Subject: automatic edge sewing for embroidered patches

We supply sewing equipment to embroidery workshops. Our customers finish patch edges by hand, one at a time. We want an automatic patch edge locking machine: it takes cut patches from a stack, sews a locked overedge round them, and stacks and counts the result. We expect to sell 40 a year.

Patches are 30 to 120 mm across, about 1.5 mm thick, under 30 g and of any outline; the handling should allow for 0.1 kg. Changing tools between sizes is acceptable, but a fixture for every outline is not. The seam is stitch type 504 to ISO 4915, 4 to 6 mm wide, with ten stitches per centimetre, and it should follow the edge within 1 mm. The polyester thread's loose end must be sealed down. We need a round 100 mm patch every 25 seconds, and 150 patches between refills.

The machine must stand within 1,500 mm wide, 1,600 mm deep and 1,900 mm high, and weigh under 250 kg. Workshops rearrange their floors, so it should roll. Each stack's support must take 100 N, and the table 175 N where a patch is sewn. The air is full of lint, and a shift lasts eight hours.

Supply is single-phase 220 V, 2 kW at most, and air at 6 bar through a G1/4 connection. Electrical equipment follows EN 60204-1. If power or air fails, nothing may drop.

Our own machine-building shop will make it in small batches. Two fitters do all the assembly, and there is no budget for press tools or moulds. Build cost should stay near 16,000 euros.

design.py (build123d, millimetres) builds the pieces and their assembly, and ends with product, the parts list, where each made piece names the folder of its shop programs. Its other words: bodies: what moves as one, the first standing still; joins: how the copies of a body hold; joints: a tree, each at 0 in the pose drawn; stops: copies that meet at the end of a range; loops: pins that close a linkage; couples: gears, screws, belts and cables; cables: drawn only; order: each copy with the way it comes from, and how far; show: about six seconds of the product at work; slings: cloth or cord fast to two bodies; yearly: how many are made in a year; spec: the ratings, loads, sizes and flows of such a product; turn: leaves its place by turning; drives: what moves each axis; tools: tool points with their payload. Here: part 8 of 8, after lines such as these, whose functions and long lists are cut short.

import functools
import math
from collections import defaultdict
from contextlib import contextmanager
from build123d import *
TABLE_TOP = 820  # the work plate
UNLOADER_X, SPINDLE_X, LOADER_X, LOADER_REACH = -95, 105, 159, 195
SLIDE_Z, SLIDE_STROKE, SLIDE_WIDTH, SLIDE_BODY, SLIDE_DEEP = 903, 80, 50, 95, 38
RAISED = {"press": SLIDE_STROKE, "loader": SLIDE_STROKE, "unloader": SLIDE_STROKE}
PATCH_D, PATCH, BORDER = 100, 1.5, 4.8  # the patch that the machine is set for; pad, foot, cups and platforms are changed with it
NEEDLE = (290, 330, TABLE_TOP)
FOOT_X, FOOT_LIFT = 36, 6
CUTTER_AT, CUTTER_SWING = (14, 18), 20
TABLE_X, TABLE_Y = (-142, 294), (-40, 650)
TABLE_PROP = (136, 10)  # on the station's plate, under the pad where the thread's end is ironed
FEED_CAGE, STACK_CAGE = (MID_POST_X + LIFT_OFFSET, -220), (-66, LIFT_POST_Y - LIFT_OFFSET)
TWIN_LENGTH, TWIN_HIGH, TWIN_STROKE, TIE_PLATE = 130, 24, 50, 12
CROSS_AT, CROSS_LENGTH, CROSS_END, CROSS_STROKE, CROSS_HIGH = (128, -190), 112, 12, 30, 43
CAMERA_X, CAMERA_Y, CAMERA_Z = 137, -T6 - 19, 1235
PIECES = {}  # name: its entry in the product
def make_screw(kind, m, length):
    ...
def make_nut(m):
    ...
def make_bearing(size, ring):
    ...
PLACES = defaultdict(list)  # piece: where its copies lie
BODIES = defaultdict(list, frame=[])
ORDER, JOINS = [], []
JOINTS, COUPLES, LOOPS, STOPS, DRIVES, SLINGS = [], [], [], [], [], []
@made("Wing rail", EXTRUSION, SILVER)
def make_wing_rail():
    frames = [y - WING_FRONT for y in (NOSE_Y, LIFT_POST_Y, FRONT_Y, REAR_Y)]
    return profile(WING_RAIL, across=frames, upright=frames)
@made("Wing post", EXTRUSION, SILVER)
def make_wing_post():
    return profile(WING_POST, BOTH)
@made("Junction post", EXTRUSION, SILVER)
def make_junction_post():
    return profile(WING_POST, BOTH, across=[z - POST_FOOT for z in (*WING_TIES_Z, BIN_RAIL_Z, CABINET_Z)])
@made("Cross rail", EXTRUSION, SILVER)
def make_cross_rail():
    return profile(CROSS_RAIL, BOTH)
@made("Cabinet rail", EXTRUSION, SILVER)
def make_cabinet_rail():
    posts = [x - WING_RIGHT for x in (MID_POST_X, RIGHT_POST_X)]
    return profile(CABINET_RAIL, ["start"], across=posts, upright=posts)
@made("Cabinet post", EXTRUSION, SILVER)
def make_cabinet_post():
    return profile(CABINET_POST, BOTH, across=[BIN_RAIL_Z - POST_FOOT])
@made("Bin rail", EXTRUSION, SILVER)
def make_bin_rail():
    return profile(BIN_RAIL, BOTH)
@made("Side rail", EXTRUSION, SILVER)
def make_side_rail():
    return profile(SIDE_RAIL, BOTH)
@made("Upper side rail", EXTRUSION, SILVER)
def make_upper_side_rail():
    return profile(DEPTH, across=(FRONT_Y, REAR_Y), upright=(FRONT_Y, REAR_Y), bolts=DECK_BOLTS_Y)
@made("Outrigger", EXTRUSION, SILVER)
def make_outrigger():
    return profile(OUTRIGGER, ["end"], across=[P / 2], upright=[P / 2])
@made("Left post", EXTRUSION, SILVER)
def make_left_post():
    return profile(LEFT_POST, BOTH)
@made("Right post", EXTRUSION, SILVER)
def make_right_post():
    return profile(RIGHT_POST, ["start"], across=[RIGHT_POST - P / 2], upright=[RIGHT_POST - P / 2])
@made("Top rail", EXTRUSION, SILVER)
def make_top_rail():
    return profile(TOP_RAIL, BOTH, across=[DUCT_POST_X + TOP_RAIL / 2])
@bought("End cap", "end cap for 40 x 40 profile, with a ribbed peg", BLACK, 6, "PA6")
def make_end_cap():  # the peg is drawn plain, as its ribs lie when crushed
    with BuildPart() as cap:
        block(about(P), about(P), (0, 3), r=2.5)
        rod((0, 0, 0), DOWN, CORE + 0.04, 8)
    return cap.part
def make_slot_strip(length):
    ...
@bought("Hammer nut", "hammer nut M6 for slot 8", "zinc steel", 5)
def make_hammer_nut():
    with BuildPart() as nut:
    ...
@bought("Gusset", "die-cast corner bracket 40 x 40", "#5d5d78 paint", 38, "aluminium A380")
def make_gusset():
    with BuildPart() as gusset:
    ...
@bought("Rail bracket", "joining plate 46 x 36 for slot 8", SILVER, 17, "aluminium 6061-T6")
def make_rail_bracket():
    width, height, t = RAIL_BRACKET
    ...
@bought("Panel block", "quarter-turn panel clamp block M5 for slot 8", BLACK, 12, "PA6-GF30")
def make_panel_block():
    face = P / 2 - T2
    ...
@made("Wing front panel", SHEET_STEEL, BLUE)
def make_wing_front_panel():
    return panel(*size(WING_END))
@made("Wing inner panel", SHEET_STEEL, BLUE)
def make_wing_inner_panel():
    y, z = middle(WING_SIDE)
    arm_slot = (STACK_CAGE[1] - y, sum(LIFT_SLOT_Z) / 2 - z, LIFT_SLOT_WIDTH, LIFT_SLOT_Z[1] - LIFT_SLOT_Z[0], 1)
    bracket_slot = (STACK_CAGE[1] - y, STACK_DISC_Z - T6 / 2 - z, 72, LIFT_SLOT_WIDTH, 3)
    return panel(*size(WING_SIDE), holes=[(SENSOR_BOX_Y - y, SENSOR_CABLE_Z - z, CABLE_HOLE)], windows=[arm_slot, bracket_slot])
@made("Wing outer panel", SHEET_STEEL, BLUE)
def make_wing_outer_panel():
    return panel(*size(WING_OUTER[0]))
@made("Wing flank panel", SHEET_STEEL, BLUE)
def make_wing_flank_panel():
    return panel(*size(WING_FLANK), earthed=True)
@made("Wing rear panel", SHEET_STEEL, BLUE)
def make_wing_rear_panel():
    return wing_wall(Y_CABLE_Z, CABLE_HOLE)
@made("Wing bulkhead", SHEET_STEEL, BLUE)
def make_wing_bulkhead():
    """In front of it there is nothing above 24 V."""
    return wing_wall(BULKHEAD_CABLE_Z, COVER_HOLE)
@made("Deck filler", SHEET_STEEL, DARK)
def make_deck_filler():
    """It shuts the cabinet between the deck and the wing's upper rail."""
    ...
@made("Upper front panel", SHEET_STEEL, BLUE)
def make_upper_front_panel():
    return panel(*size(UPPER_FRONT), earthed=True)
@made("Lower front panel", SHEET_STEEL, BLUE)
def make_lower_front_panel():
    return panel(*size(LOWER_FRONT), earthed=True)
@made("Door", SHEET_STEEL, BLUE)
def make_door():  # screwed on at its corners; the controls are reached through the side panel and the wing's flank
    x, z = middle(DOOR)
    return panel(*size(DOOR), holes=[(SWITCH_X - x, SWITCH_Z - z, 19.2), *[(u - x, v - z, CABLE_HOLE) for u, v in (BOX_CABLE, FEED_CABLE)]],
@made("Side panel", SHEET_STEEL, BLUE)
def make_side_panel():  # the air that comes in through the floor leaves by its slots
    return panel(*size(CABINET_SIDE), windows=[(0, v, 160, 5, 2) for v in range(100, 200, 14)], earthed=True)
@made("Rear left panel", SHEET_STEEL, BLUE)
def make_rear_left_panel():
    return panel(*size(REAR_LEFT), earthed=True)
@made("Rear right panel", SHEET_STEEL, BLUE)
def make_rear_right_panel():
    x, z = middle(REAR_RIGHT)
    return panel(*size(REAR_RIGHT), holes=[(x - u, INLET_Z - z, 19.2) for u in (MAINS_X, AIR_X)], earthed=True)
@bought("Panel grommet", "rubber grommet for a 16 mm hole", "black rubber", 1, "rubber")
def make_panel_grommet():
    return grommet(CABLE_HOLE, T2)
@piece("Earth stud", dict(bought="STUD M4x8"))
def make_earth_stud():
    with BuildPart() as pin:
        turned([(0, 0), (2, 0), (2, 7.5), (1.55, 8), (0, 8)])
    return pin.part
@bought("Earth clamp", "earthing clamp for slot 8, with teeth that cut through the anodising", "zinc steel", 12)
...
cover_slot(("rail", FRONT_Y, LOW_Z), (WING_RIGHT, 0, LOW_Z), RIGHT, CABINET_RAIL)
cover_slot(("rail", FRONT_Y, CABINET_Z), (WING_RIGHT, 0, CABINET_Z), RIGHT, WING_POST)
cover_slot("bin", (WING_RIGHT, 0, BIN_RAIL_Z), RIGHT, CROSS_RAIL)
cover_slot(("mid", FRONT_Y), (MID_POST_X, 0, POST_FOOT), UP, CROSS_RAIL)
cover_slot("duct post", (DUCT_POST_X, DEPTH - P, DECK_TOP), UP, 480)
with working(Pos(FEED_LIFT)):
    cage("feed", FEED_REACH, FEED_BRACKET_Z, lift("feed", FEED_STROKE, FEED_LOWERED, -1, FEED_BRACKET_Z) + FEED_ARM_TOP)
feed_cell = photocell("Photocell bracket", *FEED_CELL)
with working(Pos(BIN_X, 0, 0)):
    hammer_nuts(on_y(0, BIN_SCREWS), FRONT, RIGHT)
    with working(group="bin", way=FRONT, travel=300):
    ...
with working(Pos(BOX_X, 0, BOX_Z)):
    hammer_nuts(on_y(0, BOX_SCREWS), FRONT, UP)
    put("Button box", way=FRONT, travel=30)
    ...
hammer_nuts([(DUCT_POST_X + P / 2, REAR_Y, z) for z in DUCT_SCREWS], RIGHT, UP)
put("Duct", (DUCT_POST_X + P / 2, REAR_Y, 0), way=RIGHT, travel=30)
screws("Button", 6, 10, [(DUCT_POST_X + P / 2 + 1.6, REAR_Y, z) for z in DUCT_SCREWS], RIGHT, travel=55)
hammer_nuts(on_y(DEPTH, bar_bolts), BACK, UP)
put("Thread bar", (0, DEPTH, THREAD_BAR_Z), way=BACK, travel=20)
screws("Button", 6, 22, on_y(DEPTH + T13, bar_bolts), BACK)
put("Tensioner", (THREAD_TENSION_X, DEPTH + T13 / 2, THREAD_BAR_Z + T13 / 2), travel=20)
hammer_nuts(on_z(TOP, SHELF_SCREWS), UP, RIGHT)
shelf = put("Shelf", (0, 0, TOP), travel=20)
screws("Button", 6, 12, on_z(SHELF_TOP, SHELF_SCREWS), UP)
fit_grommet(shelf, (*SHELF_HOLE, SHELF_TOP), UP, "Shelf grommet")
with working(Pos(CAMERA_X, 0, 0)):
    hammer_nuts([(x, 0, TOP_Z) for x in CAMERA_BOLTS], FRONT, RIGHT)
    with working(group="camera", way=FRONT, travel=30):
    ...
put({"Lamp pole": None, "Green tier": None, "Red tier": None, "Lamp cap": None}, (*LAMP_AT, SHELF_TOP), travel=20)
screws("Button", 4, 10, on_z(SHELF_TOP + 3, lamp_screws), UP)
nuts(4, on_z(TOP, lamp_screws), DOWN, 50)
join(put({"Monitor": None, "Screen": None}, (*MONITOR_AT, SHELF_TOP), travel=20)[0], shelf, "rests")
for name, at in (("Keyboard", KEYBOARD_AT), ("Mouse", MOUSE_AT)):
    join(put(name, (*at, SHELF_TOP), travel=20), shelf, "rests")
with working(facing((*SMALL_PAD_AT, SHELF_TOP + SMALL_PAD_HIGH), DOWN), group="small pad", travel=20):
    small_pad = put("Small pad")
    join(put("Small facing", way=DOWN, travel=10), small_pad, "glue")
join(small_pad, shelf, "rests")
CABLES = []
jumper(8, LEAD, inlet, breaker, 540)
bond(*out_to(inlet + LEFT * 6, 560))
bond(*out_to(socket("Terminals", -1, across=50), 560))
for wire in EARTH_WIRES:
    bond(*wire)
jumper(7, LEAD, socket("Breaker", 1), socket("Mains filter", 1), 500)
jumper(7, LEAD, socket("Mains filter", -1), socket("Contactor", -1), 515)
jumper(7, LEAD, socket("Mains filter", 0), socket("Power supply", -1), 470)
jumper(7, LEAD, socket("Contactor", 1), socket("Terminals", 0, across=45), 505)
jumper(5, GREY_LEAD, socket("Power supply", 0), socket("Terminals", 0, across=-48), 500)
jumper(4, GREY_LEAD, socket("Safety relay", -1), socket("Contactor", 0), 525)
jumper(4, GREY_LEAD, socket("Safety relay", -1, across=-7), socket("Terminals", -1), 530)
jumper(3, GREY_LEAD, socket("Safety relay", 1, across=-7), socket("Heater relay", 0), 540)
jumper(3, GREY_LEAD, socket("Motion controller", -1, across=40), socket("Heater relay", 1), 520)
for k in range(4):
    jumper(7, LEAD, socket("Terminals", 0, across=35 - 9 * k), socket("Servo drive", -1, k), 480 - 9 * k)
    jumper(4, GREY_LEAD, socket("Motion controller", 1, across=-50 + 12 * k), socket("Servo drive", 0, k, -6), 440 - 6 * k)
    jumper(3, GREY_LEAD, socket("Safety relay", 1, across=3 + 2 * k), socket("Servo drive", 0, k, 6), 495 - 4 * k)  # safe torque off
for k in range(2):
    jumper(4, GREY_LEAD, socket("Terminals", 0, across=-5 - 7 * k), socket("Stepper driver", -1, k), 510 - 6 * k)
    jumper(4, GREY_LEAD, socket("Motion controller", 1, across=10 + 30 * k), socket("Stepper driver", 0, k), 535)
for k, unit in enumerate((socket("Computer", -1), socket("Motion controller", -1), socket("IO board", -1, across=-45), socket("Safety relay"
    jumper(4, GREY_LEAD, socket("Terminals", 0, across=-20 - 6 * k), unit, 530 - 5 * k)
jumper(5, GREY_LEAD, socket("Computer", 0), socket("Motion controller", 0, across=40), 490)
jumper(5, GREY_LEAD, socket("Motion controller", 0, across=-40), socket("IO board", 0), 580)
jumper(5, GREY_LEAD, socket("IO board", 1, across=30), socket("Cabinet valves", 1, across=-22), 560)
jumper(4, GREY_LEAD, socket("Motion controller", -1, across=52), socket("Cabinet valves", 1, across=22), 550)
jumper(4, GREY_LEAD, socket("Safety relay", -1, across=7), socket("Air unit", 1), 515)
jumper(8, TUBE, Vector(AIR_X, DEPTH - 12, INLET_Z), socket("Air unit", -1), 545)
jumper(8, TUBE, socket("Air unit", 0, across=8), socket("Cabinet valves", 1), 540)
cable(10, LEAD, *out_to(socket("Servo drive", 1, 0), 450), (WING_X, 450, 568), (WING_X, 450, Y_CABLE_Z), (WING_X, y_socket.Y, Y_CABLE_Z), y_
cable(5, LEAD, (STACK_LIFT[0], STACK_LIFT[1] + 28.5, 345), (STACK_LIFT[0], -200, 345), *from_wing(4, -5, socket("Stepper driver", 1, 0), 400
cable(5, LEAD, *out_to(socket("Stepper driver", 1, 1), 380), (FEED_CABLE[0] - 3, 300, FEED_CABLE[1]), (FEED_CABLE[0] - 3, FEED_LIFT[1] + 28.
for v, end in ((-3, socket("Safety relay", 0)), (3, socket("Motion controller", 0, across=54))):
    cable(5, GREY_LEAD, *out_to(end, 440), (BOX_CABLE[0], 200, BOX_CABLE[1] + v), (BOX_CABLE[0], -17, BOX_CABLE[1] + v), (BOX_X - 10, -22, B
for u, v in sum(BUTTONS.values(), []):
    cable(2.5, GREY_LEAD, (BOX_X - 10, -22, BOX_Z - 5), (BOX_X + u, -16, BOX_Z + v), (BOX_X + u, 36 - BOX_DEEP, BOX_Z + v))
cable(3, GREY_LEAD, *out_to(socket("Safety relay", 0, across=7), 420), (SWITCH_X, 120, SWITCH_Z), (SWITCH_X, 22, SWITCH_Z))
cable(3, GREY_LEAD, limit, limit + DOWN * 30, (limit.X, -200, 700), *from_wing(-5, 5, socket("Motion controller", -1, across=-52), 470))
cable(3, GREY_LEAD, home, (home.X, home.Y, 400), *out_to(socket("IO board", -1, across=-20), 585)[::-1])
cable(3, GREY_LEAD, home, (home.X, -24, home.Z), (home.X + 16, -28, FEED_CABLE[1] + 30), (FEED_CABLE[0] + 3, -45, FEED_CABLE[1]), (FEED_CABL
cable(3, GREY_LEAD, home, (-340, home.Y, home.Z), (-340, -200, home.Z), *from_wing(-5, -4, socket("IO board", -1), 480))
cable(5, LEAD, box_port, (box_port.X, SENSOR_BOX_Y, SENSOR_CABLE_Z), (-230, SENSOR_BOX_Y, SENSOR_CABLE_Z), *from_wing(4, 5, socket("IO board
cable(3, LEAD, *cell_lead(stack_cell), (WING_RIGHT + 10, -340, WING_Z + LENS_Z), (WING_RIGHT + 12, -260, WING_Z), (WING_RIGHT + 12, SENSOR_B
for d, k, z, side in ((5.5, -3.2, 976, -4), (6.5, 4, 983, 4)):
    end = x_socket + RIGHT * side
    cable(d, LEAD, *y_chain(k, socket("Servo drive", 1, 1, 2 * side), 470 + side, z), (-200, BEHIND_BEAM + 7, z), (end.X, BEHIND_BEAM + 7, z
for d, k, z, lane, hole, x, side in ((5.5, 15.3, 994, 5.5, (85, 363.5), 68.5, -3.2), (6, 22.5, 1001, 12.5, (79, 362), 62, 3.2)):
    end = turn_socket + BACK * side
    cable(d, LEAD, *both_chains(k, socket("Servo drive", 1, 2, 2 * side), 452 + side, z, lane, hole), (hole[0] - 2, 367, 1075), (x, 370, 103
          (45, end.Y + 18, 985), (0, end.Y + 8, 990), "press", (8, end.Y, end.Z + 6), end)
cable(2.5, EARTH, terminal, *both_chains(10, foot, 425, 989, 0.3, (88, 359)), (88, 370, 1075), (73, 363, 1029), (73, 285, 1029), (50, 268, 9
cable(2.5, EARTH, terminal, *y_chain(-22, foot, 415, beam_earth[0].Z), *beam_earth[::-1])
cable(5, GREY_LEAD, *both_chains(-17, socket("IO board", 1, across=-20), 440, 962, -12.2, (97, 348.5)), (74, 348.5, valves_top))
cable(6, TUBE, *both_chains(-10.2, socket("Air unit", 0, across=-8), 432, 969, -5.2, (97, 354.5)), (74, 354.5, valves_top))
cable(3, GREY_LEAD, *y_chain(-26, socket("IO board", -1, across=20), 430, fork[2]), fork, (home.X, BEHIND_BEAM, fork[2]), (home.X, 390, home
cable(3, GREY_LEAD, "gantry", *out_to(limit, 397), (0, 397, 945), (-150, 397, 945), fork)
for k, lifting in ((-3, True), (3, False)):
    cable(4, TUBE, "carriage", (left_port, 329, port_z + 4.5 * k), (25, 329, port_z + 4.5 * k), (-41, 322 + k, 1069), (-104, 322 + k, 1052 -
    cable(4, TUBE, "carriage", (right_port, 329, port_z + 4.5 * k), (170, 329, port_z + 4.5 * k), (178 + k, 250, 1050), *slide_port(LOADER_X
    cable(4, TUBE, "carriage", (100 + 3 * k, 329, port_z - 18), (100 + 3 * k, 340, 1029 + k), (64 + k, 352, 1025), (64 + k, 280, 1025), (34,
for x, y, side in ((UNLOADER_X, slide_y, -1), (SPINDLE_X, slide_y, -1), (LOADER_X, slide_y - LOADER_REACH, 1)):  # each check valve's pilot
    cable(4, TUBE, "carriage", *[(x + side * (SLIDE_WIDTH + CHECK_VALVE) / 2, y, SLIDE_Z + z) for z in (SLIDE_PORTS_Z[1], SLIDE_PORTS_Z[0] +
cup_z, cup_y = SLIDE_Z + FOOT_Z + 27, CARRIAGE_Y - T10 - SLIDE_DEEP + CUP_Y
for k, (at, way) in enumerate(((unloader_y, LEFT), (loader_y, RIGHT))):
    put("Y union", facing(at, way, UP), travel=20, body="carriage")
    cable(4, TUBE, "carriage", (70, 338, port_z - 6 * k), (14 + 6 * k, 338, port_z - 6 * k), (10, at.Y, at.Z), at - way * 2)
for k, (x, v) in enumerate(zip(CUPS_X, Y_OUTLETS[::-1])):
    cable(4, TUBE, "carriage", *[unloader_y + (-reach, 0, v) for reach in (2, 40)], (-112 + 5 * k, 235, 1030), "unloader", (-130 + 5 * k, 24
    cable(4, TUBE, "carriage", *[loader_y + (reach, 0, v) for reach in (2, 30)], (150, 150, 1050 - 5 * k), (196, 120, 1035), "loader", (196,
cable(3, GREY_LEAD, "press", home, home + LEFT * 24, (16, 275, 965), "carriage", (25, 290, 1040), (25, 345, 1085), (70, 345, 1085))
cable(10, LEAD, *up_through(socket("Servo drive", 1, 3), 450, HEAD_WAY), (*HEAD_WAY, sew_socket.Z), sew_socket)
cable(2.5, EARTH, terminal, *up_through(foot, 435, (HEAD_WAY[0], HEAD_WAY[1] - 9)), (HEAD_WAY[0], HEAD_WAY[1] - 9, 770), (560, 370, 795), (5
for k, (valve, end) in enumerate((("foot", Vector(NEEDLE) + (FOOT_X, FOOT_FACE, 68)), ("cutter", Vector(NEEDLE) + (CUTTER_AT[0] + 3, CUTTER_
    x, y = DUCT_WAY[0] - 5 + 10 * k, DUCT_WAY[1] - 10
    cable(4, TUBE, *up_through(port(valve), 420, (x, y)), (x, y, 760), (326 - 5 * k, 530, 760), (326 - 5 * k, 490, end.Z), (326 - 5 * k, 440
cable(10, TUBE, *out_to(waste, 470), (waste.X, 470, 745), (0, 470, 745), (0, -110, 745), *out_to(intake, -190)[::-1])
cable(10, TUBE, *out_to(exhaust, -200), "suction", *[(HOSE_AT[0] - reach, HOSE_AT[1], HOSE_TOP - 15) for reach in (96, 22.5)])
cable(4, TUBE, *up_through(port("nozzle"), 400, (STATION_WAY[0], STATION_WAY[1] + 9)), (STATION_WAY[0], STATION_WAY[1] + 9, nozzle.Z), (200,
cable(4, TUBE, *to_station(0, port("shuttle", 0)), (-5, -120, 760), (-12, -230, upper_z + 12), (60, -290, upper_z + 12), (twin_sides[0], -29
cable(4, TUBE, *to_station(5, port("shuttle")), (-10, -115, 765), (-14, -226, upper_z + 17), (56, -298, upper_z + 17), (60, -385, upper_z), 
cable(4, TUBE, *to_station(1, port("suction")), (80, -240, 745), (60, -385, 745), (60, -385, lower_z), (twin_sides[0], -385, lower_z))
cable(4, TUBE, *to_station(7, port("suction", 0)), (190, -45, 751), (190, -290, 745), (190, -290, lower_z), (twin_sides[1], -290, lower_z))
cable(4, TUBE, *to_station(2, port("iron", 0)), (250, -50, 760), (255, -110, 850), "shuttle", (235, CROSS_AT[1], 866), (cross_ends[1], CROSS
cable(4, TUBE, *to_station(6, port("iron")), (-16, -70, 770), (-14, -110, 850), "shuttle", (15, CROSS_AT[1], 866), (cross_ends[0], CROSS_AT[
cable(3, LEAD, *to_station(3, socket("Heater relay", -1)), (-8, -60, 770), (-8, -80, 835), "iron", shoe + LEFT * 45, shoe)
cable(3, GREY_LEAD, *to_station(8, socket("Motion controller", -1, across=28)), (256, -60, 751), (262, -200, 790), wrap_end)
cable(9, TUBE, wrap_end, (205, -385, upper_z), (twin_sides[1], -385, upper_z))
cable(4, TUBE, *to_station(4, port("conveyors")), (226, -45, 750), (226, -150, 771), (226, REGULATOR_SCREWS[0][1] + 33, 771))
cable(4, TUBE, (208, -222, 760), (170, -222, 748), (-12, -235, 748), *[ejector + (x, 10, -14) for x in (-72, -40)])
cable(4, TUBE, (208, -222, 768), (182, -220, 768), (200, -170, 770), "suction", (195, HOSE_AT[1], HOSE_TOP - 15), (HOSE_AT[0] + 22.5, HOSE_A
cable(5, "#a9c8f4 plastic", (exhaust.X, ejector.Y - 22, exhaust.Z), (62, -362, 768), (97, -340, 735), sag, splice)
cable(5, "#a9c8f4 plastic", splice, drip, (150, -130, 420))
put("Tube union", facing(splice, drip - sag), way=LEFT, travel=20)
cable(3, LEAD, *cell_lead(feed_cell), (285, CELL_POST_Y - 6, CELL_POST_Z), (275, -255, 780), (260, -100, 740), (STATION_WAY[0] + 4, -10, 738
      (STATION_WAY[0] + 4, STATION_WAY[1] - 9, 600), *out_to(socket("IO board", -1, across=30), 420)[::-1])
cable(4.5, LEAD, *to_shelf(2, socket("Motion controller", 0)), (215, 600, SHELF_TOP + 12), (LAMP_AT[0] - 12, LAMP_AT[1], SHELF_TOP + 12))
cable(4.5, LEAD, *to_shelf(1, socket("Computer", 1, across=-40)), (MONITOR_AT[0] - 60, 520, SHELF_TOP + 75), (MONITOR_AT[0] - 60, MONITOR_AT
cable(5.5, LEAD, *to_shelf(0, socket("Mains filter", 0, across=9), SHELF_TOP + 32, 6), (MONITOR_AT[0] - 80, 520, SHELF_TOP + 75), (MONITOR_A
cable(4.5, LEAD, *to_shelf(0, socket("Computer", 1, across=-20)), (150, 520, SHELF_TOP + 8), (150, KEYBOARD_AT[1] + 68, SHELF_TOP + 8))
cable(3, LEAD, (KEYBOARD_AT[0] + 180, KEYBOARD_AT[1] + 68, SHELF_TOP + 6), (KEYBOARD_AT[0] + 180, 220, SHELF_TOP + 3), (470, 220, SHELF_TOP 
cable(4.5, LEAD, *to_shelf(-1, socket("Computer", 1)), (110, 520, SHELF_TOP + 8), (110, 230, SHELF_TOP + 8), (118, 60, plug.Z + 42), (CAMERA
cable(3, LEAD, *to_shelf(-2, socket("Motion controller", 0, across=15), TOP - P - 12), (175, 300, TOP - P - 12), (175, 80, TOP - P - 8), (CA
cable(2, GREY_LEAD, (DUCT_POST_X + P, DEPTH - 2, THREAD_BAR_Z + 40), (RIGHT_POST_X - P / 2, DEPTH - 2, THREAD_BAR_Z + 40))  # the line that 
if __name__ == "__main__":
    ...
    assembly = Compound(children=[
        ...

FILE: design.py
        *[place * make_y_union() for place in PLACES["Y union"]],  # Y union
        *[place * make_tube_union() for place in PLACES["Tube union"]],  # Tube union
        *[place * make_screw("Button", 8, 20) for place in PLACES["Button screw M8x20"]],  # Button screw M8x20
        *[place * make_nut(4) for place in PLACES["Nut M4"]],  # Nut M4
        *[place * make_screw("Button", 6, 10) for place in PLACES["Button screw M6x10"]],  # Button screw M6x10
        *[place * make_screw("Cap", 6, 22) for place in PLACES["Cap screw M6x22"]],  # Cap screw M6x22
        *[place * make_nut(12) for place in PLACES["Nut M12"]],  # Nut M12
        *[place * make_screw("Button", 4, 6) for place in PLACES["Button screw M4x6"]],  # Button screw M4x6
        *[place * make_screw("Cap", 4, 10) for place in PLACES["Cap screw M4x10"]],  # Cap screw M4x10
        *[place * make_screw("Cap", 4, 14) for place in PLACES["Cap screw M4x14"]],  # Cap screw M4x14
        *[place * make_screw("Button", 3, 6) for place in PLACES["Button screw M3x6"]],  # Button screw M3x6
        *[place * make_screw("Button", 6, 14) for place in PLACES["Button screw M6x14"]],  # Button screw M6x14
        *[place * make_screw("Cap", 3, 10) for place in PLACES["Cap screw M3x10"]],  # Cap screw M3x10
        *[place * make_screw("Sunk", 4, 18) for place in PLACES["Sunk screw M4x18"]],  # Sunk screw M4x18
        *[place * make_screw("Sunk", 5, 16) for place in PLACES["Sunk screw M5x16"]],  # Sunk screw M5x16
        *[place * make_bearing("608", "inner") for place in PLACES["Bearing 608 inner"]],  # Bearing 608 inner
        *[place * make_bearing("608", "outer") for place in PLACES["Bearing 608 outer"]],  # Bearing 608 outer
        *[place * make_screw("Sunk", 4, 20) for place in PLACES["Sunk screw M4x20"]],  # Sunk screw M4x20
        *[place * make_screw("Cap", 4, 12) for place in PLACES["Cap screw M4x12"]],  # Cap screw M4x12
        *[place * make_screw("Cap", 3, 25) for place in PLACES["Cap screw M3x25"]],  # Cap screw M3x25
        *[place * make_screw("Cap", 4, 25) for place in PLACES["Cap screw M4x25"]],  # Cap screw M4x25
        *[place * make_screw("Cap", 6, 14) for place in PLACES["Cap screw M6x14"]],  # Cap screw M6x14
        *[place * make_screw("Button", 5, 12) for place in PLACES["Button screw M5x12"]],  # Button screw M5x12
        *[place * make_screw("Button", 3, 8) for place in PLACES["Button screw M3x8"]],  # Button screw M3x8
        *[place * make_screw("Cap", 6, 16) for place in PLACES["Cap screw M6x16"]],  # Cap screw M6x16
        *[place * make_screw("Sunk", 5, 12) for place in PLACES["Sunk screw M5x12"]],  # Sunk screw M5x12
        *[place * make_screw("Sunk", 4, 10) for place in PLACES["Sunk screw M4x10"]],  # Sunk screw M4x10
        *[place * make_screw("Button", 6, 12) for place in PLACES["Button screw M6x12"]],  # Button screw M6x12
        *[place * make_screw("Sunk", 6, 20) for place in PLACES["Sunk screw M6x20"]],  # Sunk screw M6x20
        *[place * make_screw("Button", 4, 8) for place in PLACES["Button screw M4x8"]],  # Button screw M4x8
        *[place * make_screw("Cap", 6, 60) for place in PLACES["Cap screw M6x60"]],  # Cap screw M6x60
        *[place * make_screw("Button", 4, 10) for place in PLACES["Button screw M4x10"]],  # Button screw M4x10
        *[place * make_screw("Button", 4, 12) for place in PLACES["Button screw M4x12"]],  # Button screw M4x12
        *[place * make_screw("Cap", 4, 45) for place in PLACES["Cap screw M4x45"]],  # Cap screw M4x45
        *[place * make_screw("Sunk", 3, 35) for place in PLACES["Sunk screw M3x35"]],  # Sunk screw M3x35
        *[place * make_screw("Sunk", 3, 8) for place in PLACES["Sunk screw M3x8"]],  # Sunk screw M3x8
        *[place * make_screw("Sunk", 4, 16) for place in PLACES["Sunk screw M4x16"]],  # Sunk screw M4x16
        *[place * make_screw("Sunk", 4, 12) for place in PLACES["Sunk screw M4x12"]],  # Sunk screw M4x12
        *[place * make_screw("Set", 8, 8) for place in PLACES["Set screw M8x8"]],  # Set screw M8x8
        *[place * make_screw("Set", 4, 10) for place in PLACES["Set screw M4x10"]],  # Set screw M4x10
        *[place * make_screw("Set", 4, 5) for place in PLACES["Set screw M4x5"]],  # Set screw M4x5
        *[place * make_bearing("6001", "inner") for place in PLACES["Bearing 6001 inner"]],  # Bearing 6001 inner
        *[place * make_bearing("6001", "outer") for place in PLACES["Bearing 6001 outer"]],  # Bearing 6001 outer
        *[place * make_screw("Sunk", 3, 12) for place in PLACES["Sunk screw M3x12"]],  # Sunk screw M3x12
        *[place * make_screw("Set", 4, 4) for place in PLACES["Set screw M4x4"]],  # Set screw M4x4
        *[place * make_screw("Set", 3, 4) for place in PLACES["Set screw M3x4"]],  # Set screw M3x4
        *[place * make_screw("Cap", 4, 16) for place in PLACES["Cap screw M4x16"]],  # Cap screw M4x16
        *[place * make_screw("Set", 5, 5) for place in PLACES["Set screw M5x5"]],  # Set screw M5x5
        *[place * make_screw("Cap", 5, 16) for place in PLACES["Cap screw M5x16"]],  # Cap screw M5x16
        *[place * make_screw("Cap", 3, 22) for place in PLACES["Cap screw M3x22"]],  # Cap screw M3x22
        *[place * make_screw("Sunk", 4, 14) for place in PLACES["Sunk screw M4x14"]],  # Sunk screw M4x14
        *[place * make_screw("Button", 3, 5) for place in PLACES["Button screw M3x5"]],  # Button screw M3x5
        *[place * make_screw("Button", 3, 10) for place in PLACES["Button screw M3x10"]],  # Button screw M3x10
        *[place * make_screw("Set", 5, 8) for place in PLACES["Set screw M5x8"]],  # Set screw M5x8
        *[place * make_screw("Cap", 6, 25) for place in PLACES["Cap screw M6x25"]],  # Cap screw M6x25
        *[place * make_screw("Cap", 5, 20) for place in PLACES["Cap screw M5x20"]],  # Cap screw M5x20
        *[place * make_bearing("6002", "inner") for place in PLACES["Bearing 6002 inner"]],  # Bearing 6002 inner
        *[place * make_bearing("6002", "outer") for place in PLACES["Bearing 6002 outer"]],  # Bearing 6002 outer
        *[place * make_screw("Cap", 4, 35) for place in PLACES["Cap screw M4x35"]],  # Cap screw M4x35
        *[place * make_screw("Button", 5, 25) for place in PLACES["Button screw M5x25"]],  # Button screw M5x25
        *[place * make_screw("Button", 5, 22) for place in PLACES["Button screw M5x22"]],  # Button screw M5x22
        *[place * make_screw("Button", 5, 8) for place in PLACES["Button screw M5x8"]],  # Button screw M5x8
        *[place * make_screw("Cap", 6, 30) for place in PLACES["Cap screw M6x30"]],  # Cap screw M6x30
        *[place * make_screw("Cap", 4, 30) for place in PLACES["Cap screw M4x30"]],  # Cap screw M4x30
        *[place * make_screw("Set", 5, 6) for place in PLACES["Set screw M5x6"]],  # Set screw M5x6
        *[place * make_screw("Cap", 5, 75) for place in PLACES["Cap screw M5x75"]],  # Cap screw M5x75
        *[place * make_screw("Cap", 5, 30) for place in PLACES["Cap screw M5x30"]],  # Cap screw M5x30
        *[place * make_screw("Cap", 6, 20) for place in PLACES["Cap screw M6x20"]],  # Cap screw M6x20
        *[place * make_screw("Sunk", 3, 10) for place in PLACES["Sunk screw M3x10"]],  # Sunk screw M3x10
        *[place * make_screw("Button", 3, 16) for place in PLACES["Button screw M3x16"]],  # Button screw M3x16
        *[place * make_nut(8) for place in PLACES["Nut M8"]],  # Nut M8
        *[place * make_screw("Set", 4, 6) for place in PLACES["Set screw M4x6"]],  # Set screw M4x6
        *[place * make_screw("Cap", 4, 65) for place in PLACES["Cap screw M4x65"]],  # Cap screw M4x65
        *[place * make_screw("Cap", 5, 18) for place in PLACES["Cap screw M5x18"]],  # Cap screw M5x18
        *[place * make_screw("Sunk", 5, 18) for place in PLACES["Sunk screw M5x18"]],  # Sunk screw M5x18
        *[place * make_screw("Sunk", 3, 20) for place in PLACES["Sunk screw M3x20"]],  # Sunk screw M3x20
        *[place * make_screw("Cap", 5, 35) for place in PLACES["Cap screw M5x35"]],  # Cap screw M5x35
        *[place * make_slot_strip(650) for place in PLACES["Slot strip 650 mm"]],  # Slot strip 650 mm
        *[place * make_slot_strip(170) for place in PLACES["Slot strip 170 mm"]],  # Slot strip 170 mm
        *[place * make_slot_strip(380) for place in PLACES["Slot strip 380 mm"]],  # Slot strip 380 mm
        *[place * make_slot_strip(480) for place in PLACES["Slot strip 480 mm"]],  # Slot strip 480 mm
        *[place * make_slot_strip(304) for place in PLACES["Slot strip 304 mm"]],  # Slot strip 304 mm
        *[place * make_slot_strip(364) for place in PLACES["Slot strip 364 mm"]],  # Slot strip 364 mm
        *[place * make_slot_strip(675) for place in PLACES["Slot strip 675 mm"]],  # Slot strip 675 mm
        *[place * make_slot_strip(410) for place in PLACES["Slot strip 410 mm"]],  # Slot strip 410 mm
        *[place * make_slot_strip(260) for place in PLACES["Slot strip 260 mm"]],  # Slot strip 260 mm
        *[place * make_slot_strip(450) for place in PLACES["Slot strip 450 mm"]],  # Slot strip 450 mm
        *[place * make_slot_strip(810) for place in PLACES["Slot strip 810 mm"]],  # Slot strip 810 mm
        *[place * make_screw("Cap", 4, 20) for place in PLACES["Cap screw M4x20"]],  # Cap screw M4x20
        *[place * make_screw("Button", 6, 22) for place in PLACES["Button screw M6x22"]],  # Button screw M6x22
        *[place * make_screw("Sunk", 6, 16) for place in PLACES["Sunk screw M6x16"]],  # Sunk screw M6x16
    ])

def over(spot, tool):
    """The values of X and Y that bring a tool over a spot."""
    return {"x": round(spot[0] - tool[0], 1), "y": round(spot[1] - tool[1], 1)}


PAD, LOADER, UNLOADER = pad_point, (LOADER_X, cup_y - LOADER_REACH), (UNLOADER_X, cup_y)
LAY_DOWN, SEWING = (CAMERA_X, 25), (NEEDLE[0] + BORDER - PATCH_D / 2, NEEDLE[1])  # where the patch's middle lies: first under the camera
CHAIN_OFF = (SEWING[0], SEWING[1] + 35)  # the chain is sewn on past the cutter's mouth
IRONING, HAND_OVER = (TABLE_PROP[0], TABLE_Y[0] + 1 + PATCH_D / 2), (100, 25)
STAND_BACK = -150  # the camera then has a clear view of the patch

product = {
    "name": "Automatic patch edge locking machine",
    "yearly": 40,
    "pieces": PIECES,
    "bodies": dict(BODIES),
    "joins": JOINS,
    "joints": JOINTS,
    "couples": COUPLES,
    "loops": LOOPS,
    "stops": STOPS,
    "drives": DRIVES,
    "slings": SLINGS,
    "order": ORDER,
    "cables": CABLES,
    "tools": [{"on": "Pad facing-1", "at": pad_point, "payload_kg": 0.1}],
    "spec": {
        "grams": 205000,
        "volts": 220,
        "watts": 2000,
        "loads": [{"on": "Platform-1", "newtons": 100}, {"on": "Platform-2", "newtons": 100}, {"on": "Work plate-1", "newtons": 175, "at": [*SEWING, TABLE_TOP]}],
        "hot": {"Hot shoe-1": 180},
        "mates": [["Air inlet-1", "G1/4"]],
    },
    "show": [
        {"move": RAISED, "seconds": 0.3},
        {"move": {**over(FEED_CAGE, LOADER), "feed": 8}, "seconds": 0.6},
        {"move": {"loader": 0}, "seconds": 0.2},
        {"move": {"loader": SLIDE_STROKE, "feed": 0}, "seconds": 0.2},
        {"move": over(LAY_DOWN, LOADER), "seconds": 0.6},
        {"move": {"loader": 0}, "seconds": 0.2},
        {"move": {"loader": SLIDE_STROKE}, "seconds": 0.2},
        {"move": {"x": STAND_BACK}, "seconds": 0.3},
        {"move": over(LAY_DOWN, PAD), "seconds": 0.5},
        {"move": {"press": 0, "foot": FOOT_LIFT}, "seconds": 0.2},
        {"move": over(SEWING, PAD), "seconds": 0.6},
        {"move": {"foot": 0}, "seconds": 0.2},
        {"move": {"turn": 380, "sewing": 2160}, "seconds": 1.5, "steady": True},
        {"move": {**over(CHAIN_OFF, PAD), "sewing": 2520, "cutter": CUTTER_SWING}, "seconds": 0.3},
        {"move": {"cutter": 0, "foot": FOOT_LIFT}, "seconds": 0.2},
        {"move": {**over(IRONING, PAD), "suction": TWIN_STROKE}, "seconds": 0.6},
        {"move": {"shuttle": TWIN_STROKE, "foot": 0}, "seconds": 0.2},
        {"move": {"iron": CROSS_STROKE}, "seconds": 0.2},
        {"move": {"shuttle": 0, "suction": 0}, "seconds": 0.2},
        {"move": {**over(HAND_OVER, PAD), "iron": 0}, "seconds": 0.2},
        {"move": {"press": SLIDE_STROKE}, "seconds": 0.2},
        {"move": over(HAND_OVER, UNLOADER), "seconds": 0.4},
        {"move": {"unloader": 0}, "seconds": 0.2},
        {"move": {"unloader": SLIDE_STROKE}, "seconds": 0.2},
        {"move": {**over(STACK_CAGE, UNLOADER), "stack": 20}, "seconds": 0.6},
        {"move": {"unloader": 0}, "seconds": 0.2},
    ],
}
